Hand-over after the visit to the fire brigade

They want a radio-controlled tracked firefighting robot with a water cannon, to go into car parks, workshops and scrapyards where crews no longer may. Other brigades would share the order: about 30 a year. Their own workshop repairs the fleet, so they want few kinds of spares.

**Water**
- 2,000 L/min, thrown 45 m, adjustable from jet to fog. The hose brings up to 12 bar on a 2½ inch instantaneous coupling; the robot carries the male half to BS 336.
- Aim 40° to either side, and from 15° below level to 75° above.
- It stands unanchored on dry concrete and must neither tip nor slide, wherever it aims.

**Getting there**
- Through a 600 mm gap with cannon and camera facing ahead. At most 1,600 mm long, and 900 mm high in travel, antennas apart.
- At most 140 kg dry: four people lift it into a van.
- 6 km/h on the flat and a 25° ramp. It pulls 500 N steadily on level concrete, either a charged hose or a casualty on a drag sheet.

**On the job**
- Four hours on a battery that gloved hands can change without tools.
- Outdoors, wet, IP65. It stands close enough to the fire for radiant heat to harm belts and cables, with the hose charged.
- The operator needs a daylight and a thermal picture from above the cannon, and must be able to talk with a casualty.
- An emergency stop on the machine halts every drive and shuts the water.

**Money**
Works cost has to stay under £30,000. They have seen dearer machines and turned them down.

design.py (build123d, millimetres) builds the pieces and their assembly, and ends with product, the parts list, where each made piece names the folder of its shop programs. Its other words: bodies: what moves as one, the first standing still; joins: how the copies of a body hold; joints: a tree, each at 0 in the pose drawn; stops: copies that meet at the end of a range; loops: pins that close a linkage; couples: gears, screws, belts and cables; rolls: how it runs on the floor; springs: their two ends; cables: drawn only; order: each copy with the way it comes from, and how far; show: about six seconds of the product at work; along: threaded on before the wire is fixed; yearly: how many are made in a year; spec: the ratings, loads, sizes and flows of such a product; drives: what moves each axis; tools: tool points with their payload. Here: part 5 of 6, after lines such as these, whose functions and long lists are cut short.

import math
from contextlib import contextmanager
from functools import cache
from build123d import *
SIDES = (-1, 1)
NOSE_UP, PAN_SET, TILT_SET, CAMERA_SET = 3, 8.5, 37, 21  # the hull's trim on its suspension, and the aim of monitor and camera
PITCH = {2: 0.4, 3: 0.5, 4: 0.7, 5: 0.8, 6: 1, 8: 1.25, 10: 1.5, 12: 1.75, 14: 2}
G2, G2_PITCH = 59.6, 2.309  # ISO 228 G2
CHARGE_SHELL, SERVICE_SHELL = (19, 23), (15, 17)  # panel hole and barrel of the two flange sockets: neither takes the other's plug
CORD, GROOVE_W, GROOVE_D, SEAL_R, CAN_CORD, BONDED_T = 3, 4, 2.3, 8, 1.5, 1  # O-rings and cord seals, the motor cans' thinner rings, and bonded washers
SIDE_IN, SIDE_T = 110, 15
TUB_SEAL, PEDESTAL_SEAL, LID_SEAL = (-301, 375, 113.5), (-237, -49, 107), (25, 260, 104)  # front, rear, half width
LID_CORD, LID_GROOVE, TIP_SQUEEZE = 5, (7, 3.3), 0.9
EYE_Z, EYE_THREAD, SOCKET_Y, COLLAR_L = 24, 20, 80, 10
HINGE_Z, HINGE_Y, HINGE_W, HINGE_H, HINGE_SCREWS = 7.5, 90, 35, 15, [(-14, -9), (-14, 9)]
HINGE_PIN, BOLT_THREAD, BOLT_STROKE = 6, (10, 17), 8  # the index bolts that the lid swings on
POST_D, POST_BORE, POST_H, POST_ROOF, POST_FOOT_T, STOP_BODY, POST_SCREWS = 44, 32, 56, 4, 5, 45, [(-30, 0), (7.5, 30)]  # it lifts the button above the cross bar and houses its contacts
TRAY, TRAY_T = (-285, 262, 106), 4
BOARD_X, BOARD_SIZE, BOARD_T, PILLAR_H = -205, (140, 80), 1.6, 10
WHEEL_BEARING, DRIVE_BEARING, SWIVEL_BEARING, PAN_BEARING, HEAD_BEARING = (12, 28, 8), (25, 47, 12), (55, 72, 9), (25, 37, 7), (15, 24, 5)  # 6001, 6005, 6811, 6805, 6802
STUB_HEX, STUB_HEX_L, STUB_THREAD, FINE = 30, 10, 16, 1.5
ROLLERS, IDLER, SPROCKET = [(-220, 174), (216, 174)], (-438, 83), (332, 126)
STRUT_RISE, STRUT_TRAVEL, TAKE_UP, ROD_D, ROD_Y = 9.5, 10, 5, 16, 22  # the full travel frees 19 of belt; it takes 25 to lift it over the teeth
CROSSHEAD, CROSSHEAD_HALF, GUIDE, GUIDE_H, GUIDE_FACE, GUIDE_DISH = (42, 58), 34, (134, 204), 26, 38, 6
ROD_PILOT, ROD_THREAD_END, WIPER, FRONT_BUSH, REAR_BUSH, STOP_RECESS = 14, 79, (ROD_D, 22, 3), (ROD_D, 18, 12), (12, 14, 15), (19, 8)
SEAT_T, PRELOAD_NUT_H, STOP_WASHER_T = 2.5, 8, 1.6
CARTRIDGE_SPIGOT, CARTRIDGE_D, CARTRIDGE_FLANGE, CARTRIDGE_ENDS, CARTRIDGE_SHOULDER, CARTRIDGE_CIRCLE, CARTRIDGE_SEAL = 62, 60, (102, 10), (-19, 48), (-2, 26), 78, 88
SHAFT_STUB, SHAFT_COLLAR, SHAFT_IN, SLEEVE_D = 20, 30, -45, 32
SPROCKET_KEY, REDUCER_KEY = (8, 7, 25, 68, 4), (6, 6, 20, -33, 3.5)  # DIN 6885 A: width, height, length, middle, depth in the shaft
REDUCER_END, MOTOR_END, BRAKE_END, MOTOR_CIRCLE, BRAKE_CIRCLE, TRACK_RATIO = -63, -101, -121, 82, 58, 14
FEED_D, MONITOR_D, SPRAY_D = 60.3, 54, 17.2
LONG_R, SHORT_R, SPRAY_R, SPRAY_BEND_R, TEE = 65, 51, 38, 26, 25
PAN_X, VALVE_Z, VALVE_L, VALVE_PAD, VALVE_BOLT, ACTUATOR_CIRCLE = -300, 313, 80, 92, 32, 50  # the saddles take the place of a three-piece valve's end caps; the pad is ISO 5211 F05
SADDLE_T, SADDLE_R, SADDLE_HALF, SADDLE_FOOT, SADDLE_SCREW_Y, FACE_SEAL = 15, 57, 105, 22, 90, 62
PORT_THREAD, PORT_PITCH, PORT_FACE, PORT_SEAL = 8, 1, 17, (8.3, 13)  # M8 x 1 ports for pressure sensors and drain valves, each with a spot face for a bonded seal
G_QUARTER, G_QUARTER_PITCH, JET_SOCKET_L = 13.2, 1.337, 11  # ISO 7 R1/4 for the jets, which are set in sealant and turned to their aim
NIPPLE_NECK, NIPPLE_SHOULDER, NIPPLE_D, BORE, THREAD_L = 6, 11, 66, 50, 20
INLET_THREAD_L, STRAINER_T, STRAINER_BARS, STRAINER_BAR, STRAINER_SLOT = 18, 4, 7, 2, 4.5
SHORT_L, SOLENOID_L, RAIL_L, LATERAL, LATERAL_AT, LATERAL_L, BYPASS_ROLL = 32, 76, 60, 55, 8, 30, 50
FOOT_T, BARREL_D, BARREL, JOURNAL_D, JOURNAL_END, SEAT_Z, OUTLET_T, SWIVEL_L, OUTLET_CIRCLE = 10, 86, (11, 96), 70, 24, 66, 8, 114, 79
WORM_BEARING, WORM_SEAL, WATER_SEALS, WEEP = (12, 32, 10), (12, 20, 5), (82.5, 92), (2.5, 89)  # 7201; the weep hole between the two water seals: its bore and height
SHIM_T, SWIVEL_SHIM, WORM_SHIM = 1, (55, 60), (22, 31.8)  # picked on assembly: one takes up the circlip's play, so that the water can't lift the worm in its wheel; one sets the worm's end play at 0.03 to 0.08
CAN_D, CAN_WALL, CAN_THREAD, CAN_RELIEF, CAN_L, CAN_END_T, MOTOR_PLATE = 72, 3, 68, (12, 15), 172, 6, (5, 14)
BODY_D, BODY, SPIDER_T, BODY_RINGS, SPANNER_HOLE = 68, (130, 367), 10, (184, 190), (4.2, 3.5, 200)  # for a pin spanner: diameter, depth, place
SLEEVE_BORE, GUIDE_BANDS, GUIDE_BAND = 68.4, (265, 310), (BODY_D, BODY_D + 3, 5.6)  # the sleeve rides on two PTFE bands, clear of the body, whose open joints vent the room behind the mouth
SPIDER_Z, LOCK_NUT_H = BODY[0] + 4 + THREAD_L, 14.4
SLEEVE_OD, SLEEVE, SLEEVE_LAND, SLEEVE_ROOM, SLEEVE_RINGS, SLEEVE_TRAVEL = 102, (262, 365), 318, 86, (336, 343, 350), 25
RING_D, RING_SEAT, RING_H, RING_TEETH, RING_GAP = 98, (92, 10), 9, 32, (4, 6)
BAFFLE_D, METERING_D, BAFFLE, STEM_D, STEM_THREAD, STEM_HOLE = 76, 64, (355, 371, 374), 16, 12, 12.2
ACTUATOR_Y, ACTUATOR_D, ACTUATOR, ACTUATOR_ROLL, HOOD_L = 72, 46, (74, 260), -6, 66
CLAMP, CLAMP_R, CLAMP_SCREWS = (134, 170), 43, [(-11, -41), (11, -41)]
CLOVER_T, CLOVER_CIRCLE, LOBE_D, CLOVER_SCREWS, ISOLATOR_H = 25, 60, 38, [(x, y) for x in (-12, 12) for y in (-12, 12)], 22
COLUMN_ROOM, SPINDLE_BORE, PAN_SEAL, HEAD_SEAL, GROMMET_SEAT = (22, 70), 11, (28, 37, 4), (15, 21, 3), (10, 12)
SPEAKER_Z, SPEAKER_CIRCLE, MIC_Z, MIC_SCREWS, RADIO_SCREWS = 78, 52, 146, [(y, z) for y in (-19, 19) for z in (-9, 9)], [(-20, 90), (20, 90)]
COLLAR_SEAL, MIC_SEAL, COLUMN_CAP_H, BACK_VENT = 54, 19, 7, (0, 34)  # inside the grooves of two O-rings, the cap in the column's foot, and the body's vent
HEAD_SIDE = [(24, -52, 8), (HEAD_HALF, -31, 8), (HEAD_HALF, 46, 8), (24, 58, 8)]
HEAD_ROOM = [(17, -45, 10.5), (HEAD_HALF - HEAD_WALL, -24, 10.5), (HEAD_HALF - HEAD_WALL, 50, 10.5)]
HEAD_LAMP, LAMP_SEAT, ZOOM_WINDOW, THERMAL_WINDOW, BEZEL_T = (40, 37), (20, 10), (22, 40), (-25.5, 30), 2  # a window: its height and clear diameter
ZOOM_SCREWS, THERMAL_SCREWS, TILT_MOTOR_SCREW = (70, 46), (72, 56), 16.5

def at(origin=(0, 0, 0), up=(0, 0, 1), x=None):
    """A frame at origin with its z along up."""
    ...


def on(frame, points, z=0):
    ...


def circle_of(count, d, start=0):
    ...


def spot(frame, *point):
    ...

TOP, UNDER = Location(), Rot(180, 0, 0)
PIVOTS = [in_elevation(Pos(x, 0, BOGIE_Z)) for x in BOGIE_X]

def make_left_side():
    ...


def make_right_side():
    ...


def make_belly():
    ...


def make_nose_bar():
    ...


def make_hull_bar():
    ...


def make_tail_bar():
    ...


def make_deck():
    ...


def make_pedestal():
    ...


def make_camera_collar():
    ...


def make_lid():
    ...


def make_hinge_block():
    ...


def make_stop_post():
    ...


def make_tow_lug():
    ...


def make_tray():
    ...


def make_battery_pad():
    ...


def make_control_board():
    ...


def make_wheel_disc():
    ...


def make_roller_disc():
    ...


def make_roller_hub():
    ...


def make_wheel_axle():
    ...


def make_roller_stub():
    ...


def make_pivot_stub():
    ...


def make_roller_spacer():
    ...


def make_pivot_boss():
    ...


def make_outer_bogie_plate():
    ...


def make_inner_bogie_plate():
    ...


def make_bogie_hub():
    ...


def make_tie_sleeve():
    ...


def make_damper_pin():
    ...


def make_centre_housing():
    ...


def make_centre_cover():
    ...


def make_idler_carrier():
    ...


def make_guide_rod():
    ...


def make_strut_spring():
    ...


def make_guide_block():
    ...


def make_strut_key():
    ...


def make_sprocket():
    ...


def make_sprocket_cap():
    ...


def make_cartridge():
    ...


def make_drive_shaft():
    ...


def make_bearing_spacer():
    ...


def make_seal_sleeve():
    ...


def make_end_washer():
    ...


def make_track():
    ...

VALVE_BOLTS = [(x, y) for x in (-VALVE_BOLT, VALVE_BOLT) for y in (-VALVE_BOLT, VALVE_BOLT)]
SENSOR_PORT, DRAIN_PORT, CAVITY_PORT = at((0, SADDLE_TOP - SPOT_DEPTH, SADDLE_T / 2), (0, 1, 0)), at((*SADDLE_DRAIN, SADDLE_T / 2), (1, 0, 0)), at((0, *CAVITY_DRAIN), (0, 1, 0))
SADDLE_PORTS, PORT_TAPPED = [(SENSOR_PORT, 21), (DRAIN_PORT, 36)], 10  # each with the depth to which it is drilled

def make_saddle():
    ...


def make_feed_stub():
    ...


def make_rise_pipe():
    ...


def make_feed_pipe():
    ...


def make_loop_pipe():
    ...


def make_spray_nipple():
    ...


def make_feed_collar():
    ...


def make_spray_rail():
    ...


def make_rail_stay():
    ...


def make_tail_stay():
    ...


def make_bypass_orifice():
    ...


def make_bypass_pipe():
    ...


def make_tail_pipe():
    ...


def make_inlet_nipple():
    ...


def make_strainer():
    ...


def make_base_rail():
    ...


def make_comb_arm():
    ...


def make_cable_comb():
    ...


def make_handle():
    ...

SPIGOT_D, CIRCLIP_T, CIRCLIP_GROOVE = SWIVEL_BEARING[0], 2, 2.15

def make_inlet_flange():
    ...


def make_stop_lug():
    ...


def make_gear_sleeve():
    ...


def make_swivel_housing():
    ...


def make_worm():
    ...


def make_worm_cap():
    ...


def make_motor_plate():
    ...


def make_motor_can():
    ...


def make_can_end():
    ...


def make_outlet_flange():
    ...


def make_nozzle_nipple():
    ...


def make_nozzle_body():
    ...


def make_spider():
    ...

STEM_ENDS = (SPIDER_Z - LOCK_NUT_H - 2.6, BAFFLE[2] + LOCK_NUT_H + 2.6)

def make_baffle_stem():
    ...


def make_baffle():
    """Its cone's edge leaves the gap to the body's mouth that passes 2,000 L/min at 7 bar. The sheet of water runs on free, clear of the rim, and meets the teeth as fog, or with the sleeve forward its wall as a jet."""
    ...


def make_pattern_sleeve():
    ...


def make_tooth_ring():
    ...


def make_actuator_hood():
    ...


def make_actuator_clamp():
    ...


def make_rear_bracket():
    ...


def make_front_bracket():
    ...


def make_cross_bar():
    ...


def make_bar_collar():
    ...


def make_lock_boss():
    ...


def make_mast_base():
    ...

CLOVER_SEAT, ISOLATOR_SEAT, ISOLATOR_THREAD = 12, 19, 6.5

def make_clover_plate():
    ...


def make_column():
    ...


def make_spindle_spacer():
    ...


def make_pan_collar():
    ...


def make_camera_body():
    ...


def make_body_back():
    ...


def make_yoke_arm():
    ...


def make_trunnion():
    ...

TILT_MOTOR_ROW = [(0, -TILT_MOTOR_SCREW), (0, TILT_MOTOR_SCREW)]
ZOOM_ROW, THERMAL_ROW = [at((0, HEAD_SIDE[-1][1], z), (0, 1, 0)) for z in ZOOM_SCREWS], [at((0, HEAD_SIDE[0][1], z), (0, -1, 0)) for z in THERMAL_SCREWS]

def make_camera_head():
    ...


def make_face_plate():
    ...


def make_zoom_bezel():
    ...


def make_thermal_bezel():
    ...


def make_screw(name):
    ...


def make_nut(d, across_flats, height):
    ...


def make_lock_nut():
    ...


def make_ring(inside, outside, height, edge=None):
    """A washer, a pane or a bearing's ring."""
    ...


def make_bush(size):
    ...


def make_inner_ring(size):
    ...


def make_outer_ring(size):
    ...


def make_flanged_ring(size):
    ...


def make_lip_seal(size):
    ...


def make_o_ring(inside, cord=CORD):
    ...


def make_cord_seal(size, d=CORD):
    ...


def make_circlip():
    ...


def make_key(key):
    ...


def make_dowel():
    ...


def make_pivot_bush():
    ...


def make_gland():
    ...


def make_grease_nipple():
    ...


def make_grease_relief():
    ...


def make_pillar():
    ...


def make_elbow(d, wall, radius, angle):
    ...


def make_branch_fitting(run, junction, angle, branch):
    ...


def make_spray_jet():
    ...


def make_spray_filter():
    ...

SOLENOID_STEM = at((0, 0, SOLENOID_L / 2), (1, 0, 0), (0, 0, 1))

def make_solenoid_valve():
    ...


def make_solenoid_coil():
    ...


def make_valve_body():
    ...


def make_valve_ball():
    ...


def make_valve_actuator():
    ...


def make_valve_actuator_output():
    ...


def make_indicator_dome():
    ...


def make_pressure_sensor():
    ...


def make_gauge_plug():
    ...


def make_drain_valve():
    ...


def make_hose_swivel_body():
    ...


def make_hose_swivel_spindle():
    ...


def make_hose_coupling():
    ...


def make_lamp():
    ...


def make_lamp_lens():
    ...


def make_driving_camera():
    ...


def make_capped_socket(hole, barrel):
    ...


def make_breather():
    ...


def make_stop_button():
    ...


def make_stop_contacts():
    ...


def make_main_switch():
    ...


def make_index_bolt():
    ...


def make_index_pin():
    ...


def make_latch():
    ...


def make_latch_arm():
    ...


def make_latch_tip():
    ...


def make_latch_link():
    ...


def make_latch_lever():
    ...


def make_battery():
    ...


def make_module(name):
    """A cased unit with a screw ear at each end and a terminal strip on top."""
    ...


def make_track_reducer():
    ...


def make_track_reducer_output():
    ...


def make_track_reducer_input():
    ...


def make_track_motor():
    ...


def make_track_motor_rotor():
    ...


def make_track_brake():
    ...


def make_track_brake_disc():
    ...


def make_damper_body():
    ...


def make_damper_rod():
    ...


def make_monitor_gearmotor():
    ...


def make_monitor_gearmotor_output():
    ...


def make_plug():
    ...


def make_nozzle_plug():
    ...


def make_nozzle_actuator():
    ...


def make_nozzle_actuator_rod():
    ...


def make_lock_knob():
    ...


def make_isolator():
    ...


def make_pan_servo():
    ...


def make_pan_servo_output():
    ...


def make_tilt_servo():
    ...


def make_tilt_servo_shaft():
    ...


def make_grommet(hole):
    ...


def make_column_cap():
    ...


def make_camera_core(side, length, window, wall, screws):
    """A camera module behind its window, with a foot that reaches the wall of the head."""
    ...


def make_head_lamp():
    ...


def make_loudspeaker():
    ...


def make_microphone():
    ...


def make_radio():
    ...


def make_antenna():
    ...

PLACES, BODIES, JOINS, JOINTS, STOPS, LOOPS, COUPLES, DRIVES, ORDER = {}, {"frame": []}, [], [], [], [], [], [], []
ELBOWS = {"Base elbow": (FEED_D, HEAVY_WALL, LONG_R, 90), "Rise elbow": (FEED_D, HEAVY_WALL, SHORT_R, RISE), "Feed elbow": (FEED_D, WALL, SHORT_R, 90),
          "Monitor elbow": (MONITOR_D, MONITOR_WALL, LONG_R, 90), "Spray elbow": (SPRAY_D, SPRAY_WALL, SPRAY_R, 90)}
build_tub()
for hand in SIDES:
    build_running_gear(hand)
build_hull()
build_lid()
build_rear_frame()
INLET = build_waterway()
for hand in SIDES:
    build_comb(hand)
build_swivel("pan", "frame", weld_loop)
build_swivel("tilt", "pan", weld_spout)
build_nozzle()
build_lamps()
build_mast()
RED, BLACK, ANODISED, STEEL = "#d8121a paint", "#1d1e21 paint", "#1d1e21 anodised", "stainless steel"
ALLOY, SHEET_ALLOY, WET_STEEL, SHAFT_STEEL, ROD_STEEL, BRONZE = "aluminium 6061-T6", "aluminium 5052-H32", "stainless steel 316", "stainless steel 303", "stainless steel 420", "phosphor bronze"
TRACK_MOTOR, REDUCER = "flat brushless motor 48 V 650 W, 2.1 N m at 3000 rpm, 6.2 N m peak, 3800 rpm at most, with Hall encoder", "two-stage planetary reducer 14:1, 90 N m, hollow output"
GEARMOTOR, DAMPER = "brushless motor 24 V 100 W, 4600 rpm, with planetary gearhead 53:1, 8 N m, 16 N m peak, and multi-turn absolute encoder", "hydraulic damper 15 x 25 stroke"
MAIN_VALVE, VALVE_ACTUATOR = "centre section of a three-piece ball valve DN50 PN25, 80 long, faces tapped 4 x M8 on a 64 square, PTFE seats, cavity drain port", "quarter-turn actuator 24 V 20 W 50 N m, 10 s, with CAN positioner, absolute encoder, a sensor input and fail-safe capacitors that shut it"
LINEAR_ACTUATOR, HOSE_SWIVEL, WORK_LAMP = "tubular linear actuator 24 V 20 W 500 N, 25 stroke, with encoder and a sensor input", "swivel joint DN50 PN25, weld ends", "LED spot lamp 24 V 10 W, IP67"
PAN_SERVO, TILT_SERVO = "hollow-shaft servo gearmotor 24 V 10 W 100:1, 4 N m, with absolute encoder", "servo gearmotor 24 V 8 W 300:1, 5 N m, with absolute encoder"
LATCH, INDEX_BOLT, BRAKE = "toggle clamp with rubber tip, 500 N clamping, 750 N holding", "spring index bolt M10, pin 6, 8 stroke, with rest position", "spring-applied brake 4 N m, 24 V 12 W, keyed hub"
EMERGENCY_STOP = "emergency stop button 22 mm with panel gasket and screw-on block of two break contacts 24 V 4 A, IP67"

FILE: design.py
# Sealed stainless bearings, each with the grams of its inner and outer ring
SEALED = {"Wheel bearing": ("flanged ball bearing F6001-2RS, 12 x 28 x 8, stainless", 8, 16), "Roller bearing": ("ball bearing 6001-2RS, 12 x 28 x 8, stainless", 8, 14),
          "Pan bearing": ("ball bearing 6805-2RS, 25 x 37 x 7, stainless", 8, 14), "Head bearing": ("ball bearing 6802-2RS, 15 x 24 x 5, stainless", 3, 5),
          "Worm bearing": ("angular contact ball bearing 7201-B-2RS, 12 x 32 x 10, stainless", 12, 25), "Swivel bearing": ("four-point contact ball bearing 55 x 72 x 9, 2RS, stainless, 17 kN static axial", 30, 53)}

# The full jet is as strong as the robot is heavy, so it is only thrown upward. The controller reads the hull's attitude from the inclinometer, the aim from the absolute
# encoders, the hose's pressure in the rear saddle, and the nozzle's at its inlet, 20 bores behind the valve, where the sensor shows a fixed 0.79 of the total pressure.
# It throttles the nozzle to JET_LIMITS (between two angles the lower holds), and moves the monitor only once the measured pressure allows it. At these limits the jet
# takes 60% of the moment that the weight has about the rear bogies' pivots (211 N m), the front ones' (154) or one track (240). When throttling, the valve never
# opens further than gives them from a hose at 12 bar. At full flow it stands open, and a surge from 10 to 12 bar takes 72%, and needs a grip of 0.53 on the ground,
# before the valve has moved at all.
JET_LIMITS = {-20: 1, 0: 1.3, 20: 2.2, 30: 3.6, 40: 7, 70: 7, 80: 3.5, 90: 2.1}  # bar at the nozzle, by degrees above level ground; 860 L/min level, 2,000 at 7 bar
JET_THRUST = 1250  # N, at 2,000 L/min and 7 bar
FULL_JET_TILT = max(JET_LIMITS, key=JET_LIMITS.get) - NOSE_UP - TILT_SET

def thread(d, frame, start, end, male=False, pitch=None):
    return {"male": male, "d": d, "pitch": pitch or PITCH[d], "from": spot(frame, 0, 0, start), "to": spot(frame, 0, 0, end)}


def made(name, material, finish):
    return {"folder": name.lower().replace(" ", "_"), "material": material, "finish": finish, **({"threads": THREADS[name]} if name in THREADS else {})}


def bought(name, finish=None, material=None, grams=None, **more):
    return {"bought": name, **{key: value for key, value in (("finish", finish), ("material", material), ("grams", grams)) if value}, **more}


# Threads by which made pieces screw into each other
THREADS = {
    "Left side": [thread(STUB_THREAD, hole, SIDE_T, 0, pitch=FINE) for hole in on(TOP, PIVOTS + ROLLERS)],
    "Right side": [thread(STUB_THREAD, hole, -SIDE_T, 0, pitch=FINE) for hole in on(TOP, PIVOTS + ROLLERS)],
    "Roller stub": [thread(STUB_THREAD, TOP, -3, -SIDE_T, True, FINE)],
    "Pivot stub": [thread(STUB_THREAD, TOP, -3, -SIDE_T, True, FINE)],
    "Guide rod": [thread(ROD_D, TOP, CROSSHEAD[1], ROD_THREAD_END, True, FINE)],
    "Motor plate": [thread(CAN_THREAD, TOP, MOTOR_PLATE[0] + 2.5, MOTOR_PLATE[1], True, FINE)],
    "Motor can": [thread(CAN_THREAD, TOP, 3, CAN_RELIEF[0], pitch=FINE)],
    "Inlet nipple": [thread(G2, TOP, NIPPLE_SHOULDER + 4, NIPPLE_SHOULDER + 4 + INLET_THREAD_L, True, G2_PITCH)],
    "Nozzle nipple": [thread(G2, TOP, BODY[0] + 4, SPIDER_Z, True, G2_PITCH)],
    "Nozzle body": [thread(G2, TOP, BODY[0] + 5, SPIDER_Z - 2, pitch=G2_PITCH)],
    "Pattern sleeve": [thread(RING_SEAT[0], TOP, SLEEVE[1], SLEEVE[1] - RING_SEAT[1] + 3, pitch=FINE)],
    "Tooth ring": [thread(RING_SEAT[0], TOP, -2.5, 1 - RING_SEAT[1], True, FINE)],
    "Baffle stem": [thread(STEM_THREAD, TOP, STEM_ENDS[0], SPIDER_Z + SPIDER_T - 3, True), thread(STEM_THREAD, TOP, BAFFLE[2] - 4, STEM_ENDS[1], True)],
}

MADE = {
    "Belly": (SHEET_ALLOY, RED),
    "Hull bar": (ALLOY, RED),
    "Nose bar": (ALLOY, RED),
    "Left side": (ALLOY, RED),
    "Right side": (ALLOY, RED),
    "Deck": (ALLOY, RED),
    "Pedestal": (ALLOY, RED),
    "Camera collar": (ALLOY, RED),
    "Lid": (ALLOY, RED),
    "Hinge block": (ALLOY, ANODISED),
    "Tow lug": (ALLOY, ANODISED),
    "Stop post": (ALLOY, ANODISED),
    "Tray": (SHEET_ALLOY, "aluminium"),
    "Battery pad": ("foam", "black foam"),
    "Control board": ("FR4", "green plastic"),
    "Wheel disc": (ALLOY, ANODISED),
    "Wheel axle": (SHAFT_STEEL, STEEL),
    "Roller stub": (SHAFT_STEEL, STEEL),
    "Pivot stub": (SHAFT_STEEL, STEEL),
    "Roller spacer": (ALLOY, ANODISED),
    "Outer bogie plate": (ALLOY, ANODISED),
    "Inner bogie plate": (ALLOY, ANODISED),
    "Bogie hub": (ALLOY, ANODISED),
    "Tie sleeve": (SHAFT_STEEL, STEEL),
    "Damper pin": (SHAFT_STEEL, STEEL),
    "Centre housing": (ALLOY, ANODISED),
    "Centre cover": (ALLOY, ANODISED),
    "Idler carrier": (ALLOY, ANODISED),
    "Guide rod": (ROD_STEEL, STEEL),
    "Strut spring": ("spring steel", "#1c3f94 paint"),
    "Guide block": (ALLOY, ANODISED),
    "Strut key": (SHAFT_STEEL, STEEL),
    "Sprocket": (ALLOY, ANODISED),
    "Cartridge": (ALLOY, ANODISED),
    "Drive shaft": (SHAFT_STEEL, STEEL),
    "Bearing spacer": (SHAFT_STEEL, STEEL),
    "Seal sleeve": (SHAFT_STEEL, STEEL),
    "End washer": (ALLOY, ANODISED),
    "Saddle": (WET_STEEL, STEEL),
    "Feed stub": (WET_STEEL, STEEL),
    "Rise pipe": (WET_STEEL, STEEL),
    "Feed pipe": (WET_STEEL, STEEL),
    "Feed collar": (WET_STEEL, STEEL),
    "Loop pipe": (WET_STEEL, STEEL),
    "Spray nipple": (WET_STEEL, STEEL),
    "Spray rail": (WET_STEEL, STEEL),
    "Rail stay": (WET_STEEL, STEEL),
    "Tail stay": (WET_STEEL, STEEL),
    "Bypass orifice": (WET_STEEL, STEEL),
    "Bypass pipe": (WET_STEEL, STEEL),
    "Tail pipe": (WET_STEEL, STEEL),
    "Inlet nipple": (WET_STEEL, STEEL),
    "Strainer": (WET_STEEL, STEEL),
    "Base rail": (ALLOY, ANODISED),
    "Comb arm": (ALLOY, ANODISED),
    "Cable comb": ("acetal (POM)", "black plastic"),
    "Handle": (ALLOY, ANODISED),
    "Inlet flange": (WET_STEEL, STEEL),
    "Gear sleeve": (BRONZE, "phosphor bronze"),
    "Swivel housing": (WET_STEEL, STEEL),
    "Worm": (ROD_STEEL, STEEL),
    "Worm cap": (WET_STEEL, STEEL),
    "Motor plate": (WET_STEEL, STEEL),
    "Motor can": (WET_STEEL, STEEL),
    "Can end": (WET_STEEL, STEEL),
    "Outlet flange": (WET_STEEL, STEEL),
    "Nozzle nipple": (WET_STEEL, STEEL),
    "Nozzle body": (WET_STEEL, STEEL),
    "Spider": (WET_STEEL, STEEL),
    "Baffle stem": (WET_STEEL, STEEL),
    "Baffle": (ALLOY, ANODISED),
    "Pattern sleeve": (WET_STEEL, STEEL),
    "Tooth ring": (BRONZE, "phosphor bronze"),
    "Actuator hood": (WET_STEEL, STEEL),
    "Actuator clamp": (ALLOY, ANODISED),
    "Rear bracket": (ALLOY, BLACK),
    "Front bracket": (ALLOY, ANODISED),
    "Cross bar": (ALLOY, BLACK),
    "Bar collar": (ALLOY, BLACK),
    "Lock boss": (ALLOY, BLACK),
    "Mast base": (ALLOY, ANODISED),
    "Clover plate": (ALLOY, ANODISED),
    "Column": (ALLOY, ANODISED),
    "Spindle spacer": (ALLOY, ANODISED),
    "Pan collar": (ALLOY, ANODISED),
    "Camera body": (ALLOY, ANODISED),
    "Body back": (ALLOY, ANODISED),
    "Yoke arm": (ALLOY, ANODISED),
    "Trunnion": (ALLOY, ANODISED),
    "Camera head": (ALLOY, ANODISED),
    "Face plate": (ALLOY, ANODISED),
    "Zoom bezel": (ALLOY, ANODISED),
    "Thermal bezel": (ALLOY, ANODISED),
    "Tail bar": (ALLOY, RED),
    "Roller disc": (ALLOY, ANODISED),
    "Roller hub": (ALLOY, ANODISED),
    "Pivot boss": (ALLOY, ANODISED),
    "Sprocket cap": (ALLOY, ANODISED),
    "Stop lug": (WET_STEEL, STEEL),
}

PORT_STUD = [thread(PORT_THREAD, TOP, 0, -7.5, True, PORT_PITCH)]
BOUGHT = {
    "Track": bought("rubber track 80 x 27 x 72, endless, steel corded", "#2a2b2d rubber", "rubber NR", 2300),  # its steel cords are not drawn
    "Drive bearing inner ring": bought("BEARING 6005"),
    "Drive bearing outer ring": bought("BEARING 6005"),
    **{f"{name} {ring} ring": bought(kind, STEEL, "stainless steel 440C", mass) for name, (kind, *grams) in SEALED.items() for ring, mass in zip(("inner", "outer"), grams)},
    "Worm seal": bought("lip seal 12 x 20 x 5", "black rubber", "rubber NBR", 2),
    "Pan seal": bought("lip seal 28 x 37 x 4", "black rubber", "rubber NBR", 3),
    "Head seal": bought("lip seal 15 x 21 x 3", "black rubber", "rubber NBR", 1),
    "Rod wiper": bought("wiper seal 16 x 22 x 3", "black rubber", "rubber NBR", 1),
    "Front bush": bought("PTFE-lined bronze bush 16 x 18 x 12", "phosphor bronze", BRONZE, 5),
    "Rear bush": bought("PTFE-lined bronze bush 12 x 14 x 15", "phosphor bronze", BRONZE, 5),
    "Guide band": bought("PTFE guide strip 5.6 x 1.5, 218 long", "#8a6a40 plastic", "PTFE", 4, flexible=True),
    "Shaft seal": bought("double-lip shaft seal 32 x 47 x 7", "black rubber", "rubber NBR", 10),
    "Cartridge O-ring": bought("ORING 89x3"),
    "Can O-ring": bought("ORING 65x1.5"),
    "Nozzle O-ring": bought("ORING 55x3"),
    "Bonded seal": bought("bonded sealing washer M6, 11 x 1, with NBR lip", STEEL, WET_STEEL, 0.5),
    "Face O-ring": bought("ORING 63x3"),
    "Collar O-ring": bought("ORING 55x3"),
    "Microphone O-ring": bought("ORING 20x3"),
    "Column cap": bought("rubber-covered sealing cap 22 x 7", "black rubber", "rubber NBR", 4),
    "Swivel O-ring": bought("ORING 54x3"),
    "Journal O-ring": bought("ORING 65x3"),
    "Sleeve O-ring": bought("ORING 81x3"),
    "Tub seal": bought("O-ring cord 3 mm, spliced, 1792 long", "black rubber", "rubber EPDM", 15),
    "Pedestal seal": bought("O-ring cord 3 mm, spliced, 790 long", "black rubber", "rubber EPDM", 7),
    "Lid seal": bought("closed-cell EPDM sponge cord 5 mm with skin, spliced, 872 long", "black foam", "foam", 7),
    "Sprocket key": bought("parallel key DIN 6885 A 8 x 7 x 25", STEEL, WET_STEEL, 10),
    "Reducer key": bought("parallel key DIN 6885 A 6 x 6 x 20", STEEL, "steel C45", 5),
    "Swivel circlip": bought("circlip DIN 471 55 x 2", STEEL, WET_STEEL, 11, flexible=True),
    "Swivel shim": bought("shim ring 55 x 60 x 1, picked in steps of 0.05", STEEL, WET_STEEL, 3.6),
    "Worm shim": bought("shim ring DIN 988 22 x 32 x 1, picked in steps of 0.05", STEEL, WET_STEEL, 3.3),
    "Index bolt": bought(INDEX_BOLT, STEEL, WET_STEEL, 19, threads=[thread(BOLT_THREAD[0], TOP, -HINGE_W / 2, BOLT_THREAD[1] / 2, True)]),
    "Index bolt pin": bought(INDEX_BOLT, STEEL, WET_STEEL, 16),
    "Pivot bush": bought("flanged polymer bush 16 x 18 x 12", "black plastic", "acetal (POM)", 2),
    "Pivot washer": bought("large washer ISO 7093 M8", "blackened steel", WET_STEEL, 6),
    "Spring washer": bought("small washer ISO 7092 M16", STEEL, WET_STEEL, 8),
    "Stop washer": bought("ISO7089 M8", STEEL, WET_STEEL),
    "Bogie dowel": bought("ISO2338 6x40", STEEL, SHAFT_STEEL),
    "Preload nut, thread lock": bought("ISO4035 M16x1.5", STEEL, WET_STEEL),
    "Stem nut": bought("ISO7040 M12", STEEL, WET_STEEL),
    "Coil nut": bought("ISO4035 M8", STEEL, WET_STEEL),
    "Gland": bought("GLAND M12", "chrome"),
    "Grease nipple": bought("grease nipple DIN 71412 A M6", STEEL, WET_STEEL, 4, threads=[thread(6, TOP, 0, -5, True)]),
    "Grease relief": bought("grease relief valve M6, 0.5 bar", STEEL, WET_STEEL, 4, threads=[thread(6, TOP, 0, -5, True)]),
    "Board pillar": bought("hexagon pillar M3 x 10, male and female", "brass", "brass C360", 2, threads=[thread(3, TOP, 0, -TRAY_T, True), thread(3, TOP, PILLAR_H, PILLAR_H - 7)]),
    "Base elbow": bought("weld elbow 90 deg 60.3 x 2.9 R65", STEEL, WET_STEEL, 427),
    "Rise elbow": bought("weld elbow 60 deg 60.3 x 2.9 R51", STEEL, WET_STEEL, 223),
    "Feed elbow": bought("weld elbow 90 deg 60.3 x 2 R51", STEEL, WET_STEEL, 235),
    "Monitor elbow": bought("weld elbow 90 deg 54 x 3 R65", STEEL, WET_STEEL, 393),
    "Spray elbow": bought("weld elbow 90 deg 17.2 x 1.6 R38", STEEL, WET_STEEL, 37),
    "Spray tee": bought("weld tee 17.2 x 1.6", STEEL, WET_STEEL, 40),
    "Spray lateral": bought("weld lateral 55 deg 17.2 x 1.6", STEEL, WET_STEEL, 32),
    "Spray filter": bought("tee filter DN10 PN25 with 0.5 screen and screw cap, weld ends 17.2", STEEL, WET_STEEL, 150),
    "Jet socket": bought("weld socket Rp1/4, 17.2 x 11", STEEL, WET_STEEL, 9, threads=[thread(G_QUARTER, TOP, JET_SOCKET_L, 0, pitch=G_QUARTER_PITCH)]),
    "Spray jet": bought("deflector spray jet 5 L/min, 140 deg fan turned 45 deg, R1/4", STEEL, WET_STEEL, 16, threads=[thread(G_QUARTER, TOP, 0, -8, True, G_QUARTER_PITCH)]),
    "Pressure sensor": bought("pressure sensor 0 to 16 bar, 32 bar proof, M8 x 1, IP67", STEEL, WET_STEEL, 20, threads=PORT_STUD),
    "Gauge plug": bought("hexagon plug M8 x 1", STEEL, WET_STEEL, 10, threads=PORT_STUD),
    "Drain valve": bought("automatic drain valve M8 x 1, PN25, open under 0.3 bar", STEEL, WET_STEEL, 17, threads=PORT_STUD),
    "Port seal": bought("bonded sealing washer M8, 13 x 1, with NBR lip", STEEL, WET_STEEL, 0.6),
    "Solenoid valve": bought("solenoid valve DN10 16 bar with clamp unions and weld ends", STEEL, WET_STEEL, 480, threads=[thread(8, SOLENOID_STEM, 81, 74, True)]),
    "Solenoid coil": bought("encapsulated solenoid coil 24 V 8 W with sealed plug, IP67", "black plastic", "PA6", 170),
    "Valve body": bought(MAIN_VALVE, STEEL, WET_STEEL, 2700, threads=[thread(8, hole, 0, -18) for s in SIDES for hole in on(at((s * VALVE_L / 2, 0, 0), (s, 0, 0)), VALVE_BOLTS)] + [thread(PORT_THREAD, CAVITY_PORT, 0, -PORT_TAPPED, pitch=PORT_PITCH)]),
    "Valve ball": bought(MAIN_VALVE, STEEL, WET_STEEL, 850),
    "Valve actuator": bought(VALVE_ACTUATOR, "#f0f1f2 paint", "aluminium", 3200, threads=[thread(6, hole, 0, -12) for hole in on(UNDER, circle_of(4, ACTUATOR_CIRCLE, 45))]),
    "Valve actuator output": bought(VALVE_ACTUATOR, STEEL, "steel", 300),
    "Indicator dome": bought(VALVE_ACTUATOR, "clear", "PC", 20),
    "Hose swivel body": bought(HOSE_SWIVEL, STEEL, WET_STEEL, 450),
    "Hose swivel spindle": bought(HOSE_SWIVEL, STEEL, WET_STEEL, 290),
    "Hose coupling": bought("instantaneous coupling BS 336 2 1/2 inch male x G2 female", "aluminium", "aluminium", 230, threads=[thread(G2, TOP, 4, 4 + THREAD_L, pitch=G2_PITCH)]),
    "Inlet gasket": bought("flat gasket 56 x 49 x 2.4", "black rubber", "rubber EPDM", 2),
    "Head grommet": bought("push-in sleeve grommet 5 x 10", "black rubber", "rubber EPDM", 1),
    "Trunnion plug": bought("push-in blanking plug 10", "black rubber", "rubber EPDM", 1),
    "Lamp": bought(WORK_LAMP, BLACK, "aluminium", 230, threads=[thread(6, UNDER, 0, -10)]),
    "Lamp lens": bought(WORK_LAMP, "#ffffff plastic", "PC", 15),
    "Driving camera": bought("driving camera 24 V 2 W, IP67, M20 x 1.5", BLACK, "aluminium", 70, threads=[thread(EYE_THREAD, TOP, -COLLAR_L, -COLLAR_L - 15, True, 1.5)]),
    "Capped socket": bought("flange socket 5 A, four poles, 17 mm shell with key W, with gasket and dust cap, IP67", BLACK, "aluminium", 35),
    "Charge socket": bought("flange socket 60 V 20 A, two shrouded poles, 23 mm shell with key N, with gasket and dust cap, IP67", BLACK, "aluminium", 42),
    "Breather": bought("breather vent M12 x 1.5", "black plastic", "PA6", 4, threads=[thread(12, TOP, 0, -9, True, 1.5)]),
    "Stop contacts": bought(EMERGENCY_STOP, "black plastic", "PA6", 30, threads=[thread(22, TOP, -POST_ROOF, -15, pitch=1)]),
    "Stop button": bought(EMERGENCY_STOP, "#d01818 plastic", "PA6", 25, threads=[thread(22, TOP, -2, -14, True, 1)]),
    "Main switch": bought("rotary switch 22 mm, 48 V 20 A, IP67", "black plastic", "PA6", 50, threads=[thread(22, TOP, 0, -16, True, 1)]),
    "Panel nut": bought("ring nut M22 x 1", "black plastic", "PA6", 3, threads=[thread(22, TOP, 0, 5, pitch=1)]),
    "Lid latch": bought(LATCH, STEEL, WET_STEEL, 48),
    "Lid latch arm": bought(LATCH, STEEL, WET_STEEL, 18),
    "Lid latch tip": bought(LATCH, "black rubber", "rubber NBR", 1),
    "Lid latch link": bought(LATCH, STEEL, WET_STEEL, 9),
    "Lid latch lever": bought(LATCH, STEEL, WET_STEEL, 28),
    "Battery": bought("lithium-ion battery 48 V 27 Ah with management board, protection and thermistor", "#30343a plastic", "PC", 11000),
    "Track driver": bought("brushless motor driver 48 V 60 A with CAN", BLACK, "aluminium", 450),
    "Converter": bought("DC converter 48 V to 24 V 30 A", "aluminium", "aluminium", 520),
    "Monitor controller": bought("three-axis motor controller 24 V 3 x 10 A with CAN", BLACK, "aluminium", 330),
    "Contactor": bought("sealed contactor 48 V 150 A with precharge, coil 24 V", "black plastic", "PA6", 400),
    "Main fuse": bought("fuse block 58 V with fuses of 80 A, 20 A and 15 A", "black plastic", "PA6", 50),
    "Inclinometer": bought("two-axis inclinometer 24 V with CAN", BLACK, "aluminium", 60),
    "Track reducer": bought(REDUCER, STEEL, "steel", 1900, threads=[thread(6, hole, 0, -14) for hole in on(TOP, circle_of(6, CARTRIDGE_CIRCLE), -SIDE_T)] + [thread(5, hole, 0, -12) for hole in on(UNDER, circle_of(4, MOTOR_CIRCLE, 45), -REDUCER_END)]),
    "Track reducer output": bought(REDUCER, STEEL, "steel", 160),
    "Track reducer input": bought(REDUCER, STEEL, "steel", 50),
    "Track motor": bought(TRACK_MOTOR, BLACK, "steel", 1700, threads=[thread(4, hole, 0, -7) for hole in on(UNDER, circle_of(3, BRAKE_CIRCLE), -MOTOR_END)]),
    "Track motor rotor": bought(TRACK_MOTOR, STEEL, "steel", 750),
    "Track brake": bought(BRAKE, STEEL, "steel", 410),
    "Track brake disc": bought(BRAKE, STEEL, "steel", 70),
    "Damper body": bought(DAMPER, "chrome", "steel", 45),
    "Damper rod": bought(DAMPER, "chrome", "steel", 15),
    "Monitor gearmotor": bought(GEARMOTOR, BLACK, "steel", 950),
    "Monitor gearmotor output": bought(GEARMOTOR, STEEL, "steel", 45),
    "Drive plug": bought("sealed push-pull plug 10 A with its M8 socket and sleeve", "#f2c010 plastic", "PA6", 18, threads=[thread(8, TOP, 0, -8, True)]),
    "Encoder plug": bought("sealed push-pull signal plug with its M8 socket and sleeve", "black plastic", "PA6", 18, threads=[thread(8, TOP, 0, -8, True)]),
    "Nozzle plug": bought("sealed plug M12 4 A with its socket and sleeve", "#f2c010 plastic", "PA6", 35, threads=[thread(12, TOP, 0, -8, True, 1)]),
    "Nozzle actuator": bought(LINEAR_ACTUATOR, STEEL, WET_STEEL, 1100, threads=[thread(5, hole, 0, -12) for hole in on(Pos(0, ACTUATOR_Y), CLAMP_SCREWS, CLAMP[1] + 12)] + [thread(12, TOP, ACTUATOR[0], ACTUATOR[0] + 10, pitch=1)]),
    "Nozzle actuator rod": bought(LINEAR_ACTUATOR, STEEL, WET_STEEL, 160, threads=[thread(10, TOP, SLEEVE[0], SLEEVE[0] + 14, True)]),
    "Mast lock knob": bought("wing screw M8 x 64", "#f2c010 plastic", "steel", 35, threads=[thread(8, TOP, -40, -64, True)]),
    "Isolator": bought("ribbed vibration mount 36 x 22, M6 both ends", "#e6e6e6 plastic", "steel", 45, threads=[thread(6, hole, 0, -ISOLATOR_THREAD) for hole in (UNDER, Pos(0, 0, ISOLATOR_H))]),
    "Pan servo": bought(PAN_SERVO, BLACK, "aluminium", 190),
    "Pan servo output": bought(PAN_SERVO, STEEL, "steel", 90),
    "Tilt servo": bought(TILT_SERVO, BLACK, "aluminium", 170, threads=[thread(3, hole, 0, -7) for hole in on(TOP, TILT_MOTOR_ROW)]),
    "Tilt servo shaft": bought(TILT_SERVO, STEEL, "steel", 12),
    "Zoom camera": bought("zoom camera block 12 V 3 W", BLACK, "aluminium", 120, threads=[thread(3, hole, HEAD_ROOM[-1][1] - HEAD_SIDE[-1][1], HEAD_ROOM[-1][1] - HEAD_SIDE[-1][1] - 7) for hole in ZOOM_ROW]),
    "Thermal camera": bought("thermal camera core 640 x 512, 1 W", BLACK, "aluminium", 40, threads=[thread(3, hole, HEAD_SIDE[0][1] - HEAD_ROOM[0][1], HEAD_SIDE[0][1] - HEAD_ROOM[0][1] - 7) for hole in THERMAL_ROW]),
    "Zoom window": bought("glass window 42 x 2", "clear", "glass", 8),
    "Thermal window": bought("germanium window 32 x 2", "#3a3550 plastic", "glass", 9),
    "Head lamp": bought("LED lamp module 24 V 3 W", "#ffffff plastic", "aluminium", 10),
    "Loudspeaker": bought("re-entrant horn loudspeaker 8 ohm 10 W, IP67", "black plastic", "PA6", 210, threads=[thread(4, hole, 0, -8) for hole in on(UNDER, circle_of(3, SPEAKER_CIRCLE, -90))]),
    "Microphone": bought("sealed microphone panel", BLACK, "aluminium", 22),
    "Radio": bought("radio and video module 24 V 10 W with two outside antennas", "aluminium", "aluminium", 110, threads=[thread(3, hole, 0, -9) for hole in on(TOP, RADIO_SCREWS)]),
    "Antenna": bought("rod antenna 470 long, M12", "black plastic", "PA6", 150, threads=[thread(12, TOP, 0, -12, True)]),
}

if __name__ == "__main__":
    assembly = Compound(children=[
        *[where * make_belly() for where in PLACES["Belly"]],  # Belly
        *[where * make_hull_bar() for where in PLACES["Hull bar"]],  # Hull bar
        *[where * make_nose_bar() for where in PLACES["Nose bar"]],  # Nose bar
        *[where * make_left_side() for where in PLACES["Left side"]],  # Left side
        *[where * make_right_side() for where in PLACES["Right side"]],  # Right side
        *[where * make_deck() for where in PLACES["Deck"]],  # Deck
        *[where * make_pedestal() for where in PLACES["Pedestal"]],  # Pedestal
        *[where * make_camera_collar() for where in PLACES["Camera collar"]],  # Camera collar
        *[where * make_lid() for where in PLACES["Lid"]],  # Lid
        *[where * make_hinge_block() for where in PLACES["Hinge block"]],  # Hinge block
        *[where * make_tow_lug() for where in PLACES["Tow lug"]],  # Tow lug
        *[where * make_stop_post() for where in PLACES["Stop post"]],  # Stop post
        *[where * make_tray() for where in PLACES["Tray"]],  # Tray
        *[where * make_battery_pad() for where in PLACES["Battery pad"]],  # Battery pad
        *[where * make_control_board() for where in PLACES["Control board"]],  # Control board
        *[where * make_wheel_disc() for where in PLACES["Wheel disc"]],  # Wheel disc
        *[where * make_wheel_axle() for where in PLACES["Wheel axle"]],  # Wheel axle
        *[where * make_roller_stub() for where in PLACES["Roller stub"]],  # Roller stub
        *[where * make_pivot_stub() for where in PLACES["Pivot stub"]],  # Pivot stub
        *[where * make_roller_spacer() for where in PLACES["Roller spacer"]],  # Roller spacer
        *[where * make_outer_bogie_plate() for where in PLACES["Outer bogie plate"]],  # Outer bogie plate
        *[where * make_inner_bogie_plate() for where in PLACES["Inner bogie plate"]],  # Inner bogie plate
        *[where * make_bogie_hub() for where in PLACES["Bogie hub"]],  # Bogie hub
        *[where * make_tie_sleeve() for where in PLACES["Tie sleeve"]],  # Tie sleeve
        *[where * make_damper_pin() for where in PLACES["Damper pin"]],  # Damper pin
        *[where * make_centre_housing() for where in PLACES["Centre housing"]],  # Centre housing
        *[where * make_centre_cover() for where in PLACES["Centre cover"]],  # Centre cover
        *[where * make_idler_carrier() for where in PLACES["Idler carrier"]],  # Idler carrier
        *[where * make_guide_rod() for where in PLACES["Guide rod"]],  # Guide rod
        *[where * make_strut_spring() for where in PLACES["Strut spring"]],  # Strut spring
        *[where * make_guide_block() for where in PLACES["Guide block"]],  # Guide block
        *[where * make_strut_key() for where in PLACES["Strut key"]],  # Strut key
        *[where * make_sprocket() for where in PLACES["Sprocket"]],  # Sprocket
        *[where * make_cartridge() for where in PLACES["Cartridge"]],  # Cartridge
        *[where * make_drive_shaft() for where in PLACES["Drive shaft"]],  # Drive shaft
        *[where * make_bearing_spacer() for where in PLACES["Bearing spacer"]],  # Bearing spacer
        *[where * make_seal_sleeve() for where in PLACES["Seal sleeve"]],  # Seal sleeve
        *[where * make_end_washer() for where in PLACES["End washer"]],  # End washer
        *[where * make_saddle() for where in PLACES["Saddle"]],  # Saddle
        *[where * make_feed_stub() for where in PLACES["Feed stub"]],  # Feed stub
        *[where * make_rise_pipe() for where in PLACES["Rise pipe"]],  # Rise pipe
        *[where * make_feed_pipe() for where in PLACES["Feed pipe"]],  # Feed pipe
        *[where * make_feed_collar() for where in PLACES["Feed collar"]],  # Feed collar
        *[where * make_loop_pipe() for where in PLACES["Loop pipe"]],  # Loop pipe
        *[where * make_spray_nipple() for where in PLACES["Spray nipple"]],  # Spray nipple
        *[where * make_spray_rail() for where in PLACES["Spray rail"]],  # Spray rail
        *[where * make_rail_stay() for where in PLACES["Rail stay"]],  # Rail stay
        *[where * make_tail_stay() for where in PLACES["Tail stay"]],  # Tail stay
        *[where * make_bypass_orifice() for where in PLACES["Bypass orifice"]],  # Bypass orifice
        *[where * make_bypass_pipe() for where in PLACES["Bypass pipe"]],  # Bypass pipe
        *[where * make_tail_pipe() for where in PLACES["Tail pipe"]],  # Tail pipe
        *[where * make_inlet_nipple() for where in PLACES["Inlet nipple"]],  # Inlet nipple
        *[where * make_strainer() for where in PLACES["Strainer"]],  # Strainer
        *[where * make_base_rail() for where in PLACES["Base rail"]],  # Base rail
        *[where * make_comb_arm() for where in PLACES["Comb arm"]],  # Comb arm
        *[where * make_cable_comb() for where in PLACES["Cable comb"]],  # Cable comb
        *[where * make_handle() for where in PLACES["Handle"]],  # Handle
        *[where * make_inlet_flange() for where in PLACES["Inlet flange"]],  # Inlet flange
        *[where * make_gear_sleeve() for where in PLACES["Gear sleeve"]],  # Gear sleeve
        *[where * make_swivel_housing() for where in PLACES["Swivel housing"]],  # Swivel housing
        *[where * make_worm() for where in PLACES["Worm"]],  # Worm
        *[where * make_worm_cap() for where in PLACES["Worm cap"]],  # Worm cap
        *[where * make_motor_plate() for where in PLACES["Motor plate"]],  # Motor plate
        *[where * make_motor_can() for where in PLACES["Motor can"]],  # Motor can
        *[where * make_can_end() for where in PLACES["Can end"]],  # Can end
        *[where * make_outlet_flange() for where in PLACES["Outlet flange"]],  # Outlet flange
        *[where * make_nozzle_nipple() for where in PLACES["Nozzle nipple"]],  # Nozzle nipple
        *[where * make_nozzle_body() for where in PLACES["Nozzle body"]],  # Nozzle body
        *[where * make_spider() for where in PLACES["Spider"]],  # Spider
        *[where * make_baffle_stem() for where in PLACES["Baffle stem"]],  # Baffle stem
        *[where * make_baffle() for where in PLACES["Baffle"]],  # Baffle
        *[where * make_pattern_sleeve() for where in PLACES["Pattern sleeve"]],  # Pattern sleeve
        *[where * make_tooth_ring() for where in PLACES["Tooth ring"]],  # Tooth ring
        *[where * make_actuator_hood() for where in PLACES["Actuator hood"]],  # Actuator hood
        *[where * make_actuator_clamp() for where in PLACES["Actuator clamp"]],  # Actuator clamp
        *[where * make_rear_bracket() for where in PLACES["Rear bracket"]],  # Rear bracket
        *[where * make_front_bracket() for where in PLACES["Front bracket"]],  # Front bracket
        *[where * make_cross_bar() for where in PLACES["Cross bar"]],  # Cross bar
        *[where * make_bar_collar() for where in PLACES["Bar collar"]],  # Bar collar
        *[where * make_lock_boss() for where in PLACES["Lock boss"]],  # Lock boss
        *[where * make_mast_base() for where in PLACES["Mast base"]],  # Mast base
        *[where * make_clover_plate() for where in PLACES["Clover plate"]],  # Clover plate
        *[where * make_column() for where in PLACES["Column"]],  # Column
        *[where * make_spindle_spacer() for where in PLACES["Spindle spacer"]],  # Spindle spacer
        *[where * make_pan_collar() for where in PLACES["Pan collar"]],  # Pan collar
        *[where * make_camera_body() for where in PLACES["Camera body"]],  # Camera body
        *[where * make_body_back() for where in PLACES["Body back"]],  # Body back
        *[where * make_yoke_arm() for where in PLACES["Yoke arm"]],  # Yoke arm
        *[where * make_trunnion() for where in PLACES["Trunnion"]],  # Trunnion
        *[where * make_camera_head() for where in PLACES["Camera head"]],  # Camera head
        *[where * make_face_plate() for where in PLACES["Face plate"]],  # Face plate
        *[where * make_zoom_bezel() for where in PLACES["Zoom bezel"]],  # Zoom bezel
        *[where * make_thermal_bezel() for where in PLACES["Thermal bezel"]],  # Thermal bezel
        *[where * make_tail_bar() for where in PLACES["Tail bar"]],  # Tail bar
        *[where * make_roller_disc() for where in PLACES["Roller disc"]],  # Roller disc
        *[where * make_roller_hub() for where in PLACES["Roller hub"]],  # Roller hub
        *[where * make_pivot_boss() for where in PLACES["Pivot boss"]],  # Pivot boss
        *[where * make_sprocket_cap() for where in PLACES["Sprocket cap"]],  # Sprocket cap
        *[where * make_stop_lug() for where in PLACES["Stop lug"]],  # Stop lug
        *[where * make_track() for where in PLACES["Track"]],  # Track
        *[where * make_inner_ring(WHEEL_BEARING) for where in PLACES["Wheel bearing inner ring"]],  # Wheel bearing inner ring
        *[where * make_flanged_ring(WHEEL_BEARING) for where in PLACES["Wheel bearing outer ring"]],  # Wheel bearing outer ring
        *[where * make_inner_ring(WHEEL_BEARING) for where in PLACES["Roller bearing inner ring"]],  # Roller bearing inner ring
        *[where * make_outer_ring(WHEEL_BEARING) for where in PLACES["Roller bearing outer ring"]],  # Roller bearing outer ring
        *[where * make_inner_ring(WORM_BEARING) for where in PLACES["Worm bearing inner ring"]],  # Worm bearing inner ring
        *[where * make_outer_ring(WORM_BEARING) for where in PLACES["Worm bearing outer ring"]],  # Worm bearing outer ring
        *[where * make_inner_ring(DRIVE_BEARING) for where in PLACES["Drive bearing inner ring"]],  # Drive bearing inner ring
        *[where * make_outer_ring(DRIVE_BEARING) for where in PLACES["Drive bearing outer ring"]],  # Drive bearing outer ring
        *[where * make_inner_ring(PAN_BEARING) for where in PLACES["Pan bearing inner ring"]],  # Pan bearing inner ring
        *[where * make_outer_ring(PAN_BEARING) for where in PLACES["Pan bearing outer ring"]],  # Pan bearing outer ring
        *[where * make_inner_ring(HEAD_BEARING) for where in PLACES["Head bearing inner ring"]],  # Head bearing inner ring
        *[where * make_outer_ring(HEAD_BEARING) for where in PLACES["Head bearing outer ring"]],  # Head bearing outer ring
        *[where * make_inner_ring(SWIVEL_BEARING) for where in PLACES["Swivel bearing inner ring"]],  # Swivel bearing inner ring
        *[where * make_outer_ring(SWIVEL_BEARING) for where in PLACES["Swivel bearing outer ring"]],  # Swivel bearing outer ring
        *[where * make_ring(SLEEVE_D, DRIVE_BEARING[1], 7) for where in PLACES["Shaft seal"]],  # Shaft seal
        *[where * make_lip_seal(WORM_SEAL) for where in PLACES["Worm seal"]],  # Worm seal
        *[where * make_lip_seal(PAN_SEAL) for where in PLACES["Pan seal"]],  # Pan seal
        *[where * make_lip_seal(HEAD_SEAL) for where in PLACES["Head seal"]],  # Head seal
        *[where * make_lip_seal(WIPER) for where in PLACES["Rod wiper"]],  # Rod wiper
        *[where * make_bush(FRONT_BUSH) for where in PLACES["Front bush"]],  # Front bush
        *[where * make_bush(REAR_BUSH) for where in PLACES["Rear bush"]],  # Rear bush
        *[where * make_ring(*GUIDE_BAND) for where in PLACES["Guide band"]],  # Guide band
        *[where * make_o_ring(CARTRIDGE_SEAL + 1) for where in PLACES["Cartridge O-ring"]],  # Cartridge O-ring
        *[where * make_o_ring(CAN_THREAD - 3, CAN_CORD) for where in PLACES["Can O-ring"]],  # Can O-ring
        *[where * make_o_ring(55) for where in PLACES["Nozzle O-ring"]],  # Nozzle O-ring
        *[where * make_ring(6.2, 11, BONDED_T) for where in PLACES["Bonded seal"]],  # Bonded seal

        *[where * make_o_ring(FACE_SEAL + 1) for where in PLACES["Face O-ring"]],  # Face O-ring
        *[where * make_o_ring(COLLAR_SEAL + 1) for where in PLACES["Collar O-ring"]],  # Collar O-ring
        *[where * make_o_ring(MIC_SEAL + 1) for where in PLACES["Microphone O-ring"]],  # Microphone O-ring
        *[where * make_column_cap() for where in PLACES["Column cap"]],  # Column cap
        *[where * make_o_ring(SPIGOT_D - 1) for where in PLACES["Swivel O-ring"]],  # Swivel O-ring
        *[where * make_o_ring(JOURNAL_D - 5) for where in PLACES["Journal O-ring"]],  # Journal O-ring
        *[where * make_o_ring(SLEEVE_ROOM - 5) for where in PLACES["Sleeve O-ring"]],  # Sleeve O-ring
        *[where * make_cord_seal(TUB_SEAL) for where in PLACES["Tub seal"]],  # Tub seal
        *[where * make_cord_seal(PEDESTAL_SEAL) for where in PLACES["Pedestal seal"]],  # Pedestal seal
        *[where * make_cord_seal(LID_SEAL, LID_CORD) for where in PLACES["Lid seal"]],  # Lid seal
        *[where * make_key(SPROCKET_KEY) for where in PLACES["Sprocket key"]],  # Sprocket key
        *[where * make_key(REDUCER_KEY) for where in PLACES["Reducer key"]],  # Reducer key
        *[where * make_circlip() for where in PLACES["Swivel circlip"]],  # Swivel circlip
        *[where * make_ring(*SWIVEL_SHIM, SHIM_T) for where in PLACES["Swivel shim"]],  # Swivel shim
        *[where * make_ring(*WORM_SHIM, SHIM_T) for where in PLACES["Worm shim"]],  # Worm shim
        *[where * make_index_bolt() for where in PLACES["Index bolt"]],  # Index bolt
        *[where * make_index_pin() for where in PLACES["Index bolt pin"]],  # Index bolt pin
        *[where * make_pivot_bush() for where in PLACES["Pivot bush"]],  # Pivot bush
        *[where * make_ring(8.4, 24, 2) for where in PLACES["Pivot washer"]],  # Pivot washer
        *[where * make_ring(17, 28, SEAT_T) for where in PLACES["Spring washer"]],  # Spring washer
        *[where * make_ring(8.4, 16, STOP_WASHER_T) for where in PLACES["Stop washer"]],  # Stop washer
        *[where * make_dowel() for where in PLACES["Bogie dowel"]],  # Bogie dowel
        *[where * make_nut(ROD_D, 24, PRELOAD_NUT_H) for where in PLACES["Preload nut, thread lock"]],  # Preload nut, thread lock
        *[where * make_lock_nut() for where in PLACES["Stem nut"]],  # Stem nut
        *[where * make_nut(8, 13, 4) for where in PLACES["Coil nut"]],  # Coil nut
        *[where * make_gland() for where in PLACES["Gland"]],  # Gland
        *[where * make_grease_nipple() for where in PLACES["Grease nipple"]],  # Grease nipple
        *[where * make_grease_relief() for where in PLACES["Grease relief"]],  # Grease relief
        *[where * make_pillar() for where in PLACES["Board pillar"]],  # Board pillar
        *[where * make_elbow(*ELBOWS["Base elbow"]) for where in PLACES["Base elbow"]],  # Base elbow
        *[where * make_elbow(*ELBOWS["Rise elbow"]) for where in PLACES["Rise elbow"]],  # Rise elbow
        *[where * make_elbow(*ELBOWS["Feed elbow"]) for where in PLACES["Feed elbow"]],  # Feed elbow
        *[where * make_elbow(*ELBOWS["Monitor elbow"]) for where in PLACES["Monitor elbow"]],  # Monitor elbow
        *[where * make_elbow(*ELBOWS["Spray elbow"]) for where in PLACES["Spray elbow"]],  # Spray elbow
        *[where * make_branch_fitting(2 * TEE, TEE, 90, TEE) for where in PLACES["Spray tee"]],  # Spray tee
        *[where * make_branch_fitting(SHORT_L, LATERAL_AT, LATERAL, LATERAL_L) for where in PLACES["Spray lateral"]],  # Spray lateral
        *[where * make_spray_jet() for where in PLACES["Spray jet"]],  # Spray jet
        *[where * make_spray_filter() for where in PLACES["Spray filter"]],  # Spray filter
        *[where * make_ring(G_QUARTER, SPRAY_D, JET_SOCKET_L) for where in PLACES["Jet socket"]],  # Jet socket
        *[where * make_pressure_sensor() for where in PLACES["Pressure sensor"]],  # Pressure sensor
        *[where * make_gauge_plug() for where in PLACES["Gauge plug"]],  # Gauge plug
        *[where * make_drain_valve() for where in PLACES["Drain valve"]],  # Drain valve
        *[where * make_ring(*PORT_SEAL, BONDED_T) for where in PLACES["Port seal"]],  # Port seal
        *[where * make_solenoid_valve() for where in PLACES["Solenoid valve"]],  # Solenoid valve
        *[where * make_solenoid_coil() for where in PLACES["Solenoid coil"]],  # Solenoid coil
        *[where * make_valve_body() for where in PLACES["Valve body"]],  # Valve body
        *[where * make_valve_ball() for where in PLACES["Valve ball"]],  # Valve ball
        *[where * make_valve_actuator() for where in PLACES["Valve actuator"]],  # Valve actuator
        *[where * make_valve_actuator_output() for where in PLACES["Valve actuator output"]],  # Valve actuator output
        *[where * make_indicator_dome() for where in PLACES["Indicator dome"]],  # Indicator dome
        *[where * make_hose_swivel_body() for where in PLACES["Hose swivel body"]],  # Hose swivel body
        *[where * make_hose_swivel_spindle() for where in PLACES["Hose swivel spindle"]],  # Hose swivel spindle
        *[where * make_hose_coupling() for where in PLACES["Hose coupling"]],  # Hose coupling
        *[where * make_ring(49, 56, 2.4) for where in PLACES["Inlet gasket"]],  # Inlet gasket
        *[where * make_grommet(5) for where in PLACES["Head grommet"]],  # Head grommet
        *[where * make_grommet(0) for where in PLACES["Trunnion plug"]],  # Trunnion plug
        *[where * make_lamp() for where in PLACES["Lamp"]],  # Lamp
        *[where * make_lamp_lens() for where in PLACES["Lamp lens"]],  # Lamp lens
        *[where * make_driving_camera() for where in PLACES["Driving camera"]],  # Driving camera
        *[where * make_capped_socket(*SERVICE_SHELL) for where in PLACES["Capped socket"]],  # Capped socket
        *[where * make_capped_socket(*CHARGE_SHELL) for where in PLACES["Charge socket"]],  # Charge socket
        *[where * make_breather() for where in PLACES["Breather"]],  # Breather
        *[where * make_stop_button() for where in PLACES["Stop button"]],  # Stop button
        *[where * make_stop_contacts() for where in PLACES["Stop contacts"]],  # Stop contacts
        *[where * make_main_switch() for where in PLACES["Main switch"]],  # Main switch
        *[where * make_ring(22, 30, 5) for where in PLACES["Panel nut"]],  # Panel nut
        *[where * make_latch() for where in PLACES["Lid latch"]],  # Lid latch
        *[where * make_latch_lever() for where in PLACES["Lid latch lever"]],  # Lid latch lever
        *[where * make_latch_arm() for where in PLACES["Lid latch arm"]],  # Lid latch arm
        *[where * make_latch_tip() for where in PLACES["Lid latch tip"]],  # Lid latch tip
        *[where * make_latch_link() for where in PLACES["Lid latch link"]],  # Lid latch link
        *[where * make_battery() for where in PLACES["Battery"]],  # Battery
        *[where * make_module("Track driver") for where in PLACES["Track driver"]],  # Track driver
        *[where * make_module("Converter") for where in PLACES["Converter"]],  # Converter
        *[where * make_module("Monitor controller") for where in PLACES["Monitor controller"]],  # Monitor controller
        *[where * make_module("Contactor") for where in PLACES["Contactor"]],  # Contactor
        *[where * make_module("Main fuse") for where in PLACES["Main fuse"]],  # Main fuse
        *[where * make_module("Inclinometer") for where in PLACES["Inclinometer"]],  # Inclinometer
        *[where * make_track_reducer() for where in PLACES["Track reducer"]],  # Track reducer
        *[where * make_track_reducer_output() for where in PLACES["Track reducer output"]],  # Track reducer output
        *[where * make_track_reducer_input() for where in PLACES["Track reducer input"]],  # Track reducer input
        *[where * make_track_motor() for where in PLACES["Track motor"]],  # Track motor
        *[where * make_track_motor_rotor() for where in PLACES["Track motor rotor"]],  # Track motor rotor
        *[where * make_track_brake() for where in PLACES["Track brake"]],  # Track brake
        *[where * make_track_brake_disc() for where in PLACES["Track brake disc"]],  # Track brake disc
        *[where * make_damper_body() for where in PLACES["Damper body"]],  # Damper body
        *[where * make_damper_rod() for where in PLACES["Damper rod"]],  # Damper rod
        *[where * make_monitor_gearmotor() for where in PLACES["Monitor gearmotor"]],  # Monitor gearmotor
        *[where * make_monitor_gearmotor_output() for where in PLACES["Monitor gearmotor output"]],  # Monitor gearmotor output
        *[where * make_plug() for where in PLACES["Drive plug"]],  # Drive plug
        *[where * make_plug() for where in PLACES["Encoder plug"]],  # Encoder plug
        *[where * make_nozzle_plug() for where in PLACES["Nozzle plug"]],  # Nozzle plug
        *[where * make_nozzle_actuator() for where in PLACES["Nozzle actuator"]],  # Nozzle actuator
        *[where * make_nozzle_actuator_rod() for where in PLACES["Nozzle actuator rod"]],  # Nozzle actuator rod
        *[where * make_lock_knob() for where in PLACES["Mast lock knob"]],  # Mast lock knob
        *[where * make_isolator() for where in PLACES["Isolator"]],  # Isolator
        *[where * make_pan_servo() for where in PLACES["Pan servo"]],  # Pan servo
        *[where * make_pan_servo_output() for where in PLACES["Pan servo output"]],  # Pan servo output
        *[where * make_tilt_servo() for where in PLACES["Tilt servo"]],  # Tilt servo
        *[where * make_tilt_servo_shaft() for where in PLACES["Tilt servo shaft"]],  # Tilt servo shaft
        *[where * make_camera_core(40, 47, ZOOM_WINDOW[0], HEAD_ROOM[-1][1], ZOOM_SCREWS) for where in PLACES["Zoom camera"]],  # Zoom camera
        *[where * make_camera_core(26, 34, THERMAL_WINDOW[0], HEAD_ROOM[0][1], THERMAL_SCREWS) for where in PLACES["Thermal camera"]],  # Thermal camera
        *[where * make_ring(0, ZOOM_WINDOW[1] + 2, 2) for where in PLACES["Zoom window"]],  # Zoom window
        *[where * make_ring(0, THERMAL_WINDOW[1] + 2, 2) for where in PLACES["Thermal window"]],  # Thermal window
        *[where * make_head_lamp() for where in PLACES["Head lamp"]],  # Head lamp
        *[where * make_loudspeaker() for where in PLACES["Loudspeaker"]],  # Loudspeaker
        *[where * make_microphone() for where in PLACES["Microphone"]],  # Microphone
        *[where * make_radio() for where in PLACES["Radio"]],  # Radio
        *[where * make_antenna() for where in PLACES["Antenna"]],  # Antenna
        *[where * make_screw("Lug screw") for where in PLACES["Lug screw"]],  # Lug screw
        *[where * make_screw("Motor screw") for where in PLACES["Motor screw"]],  # Motor screw
        *[where * make_screw("Brake screw") for where in PLACES["Brake screw"]],  # Brake screw
        *[where * make_screw("Cartridge screw") for where in PLACES["Cartridge screw"]],  # Cartridge screw
        *[where * make_screw("End screw, thread lock") for where in PLACES["End screw, thread lock"]],  # End screw, thread lock
        *[where * make_screw("Wheel screw, thread lock") for where in PLACES["Wheel screw, thread lock"]],  # Wheel screw, thread lock
        *[where * make_screw("Bogie screw, thread lock") for where in PLACES["Bogie screw, thread lock"]],  # Bogie screw, thread lock
        *[where * make_screw("Block screw") for where in PLACES["Block screw"]],  # Block screw
        *[where * make_screw("Bracket screw") for where in PLACES["Bracket screw"]],  # Bracket screw
        *[where * make_screw("Housing screw") for where in PLACES["Housing screw"]],  # Housing screw
        *[where * make_screw("Cover screw") for where in PLACES["Cover screw"]],  # Cover screw
        *[where * make_screw("Cover screw, deck") for where in PLACES["Cover screw, deck"]],  # Cover screw, deck
        *[where * make_screw("Sunk deck screw") for where in PLACES["Sunk deck screw"]],  # Sunk deck screw
        *[where * make_screw("Pedestal screw") for where in PLACES["Pedestal screw"]],  # Pedestal screw
        *[where * make_screw("Tray screw") for where in PLACES["Tray screw"]],  # Tray screw
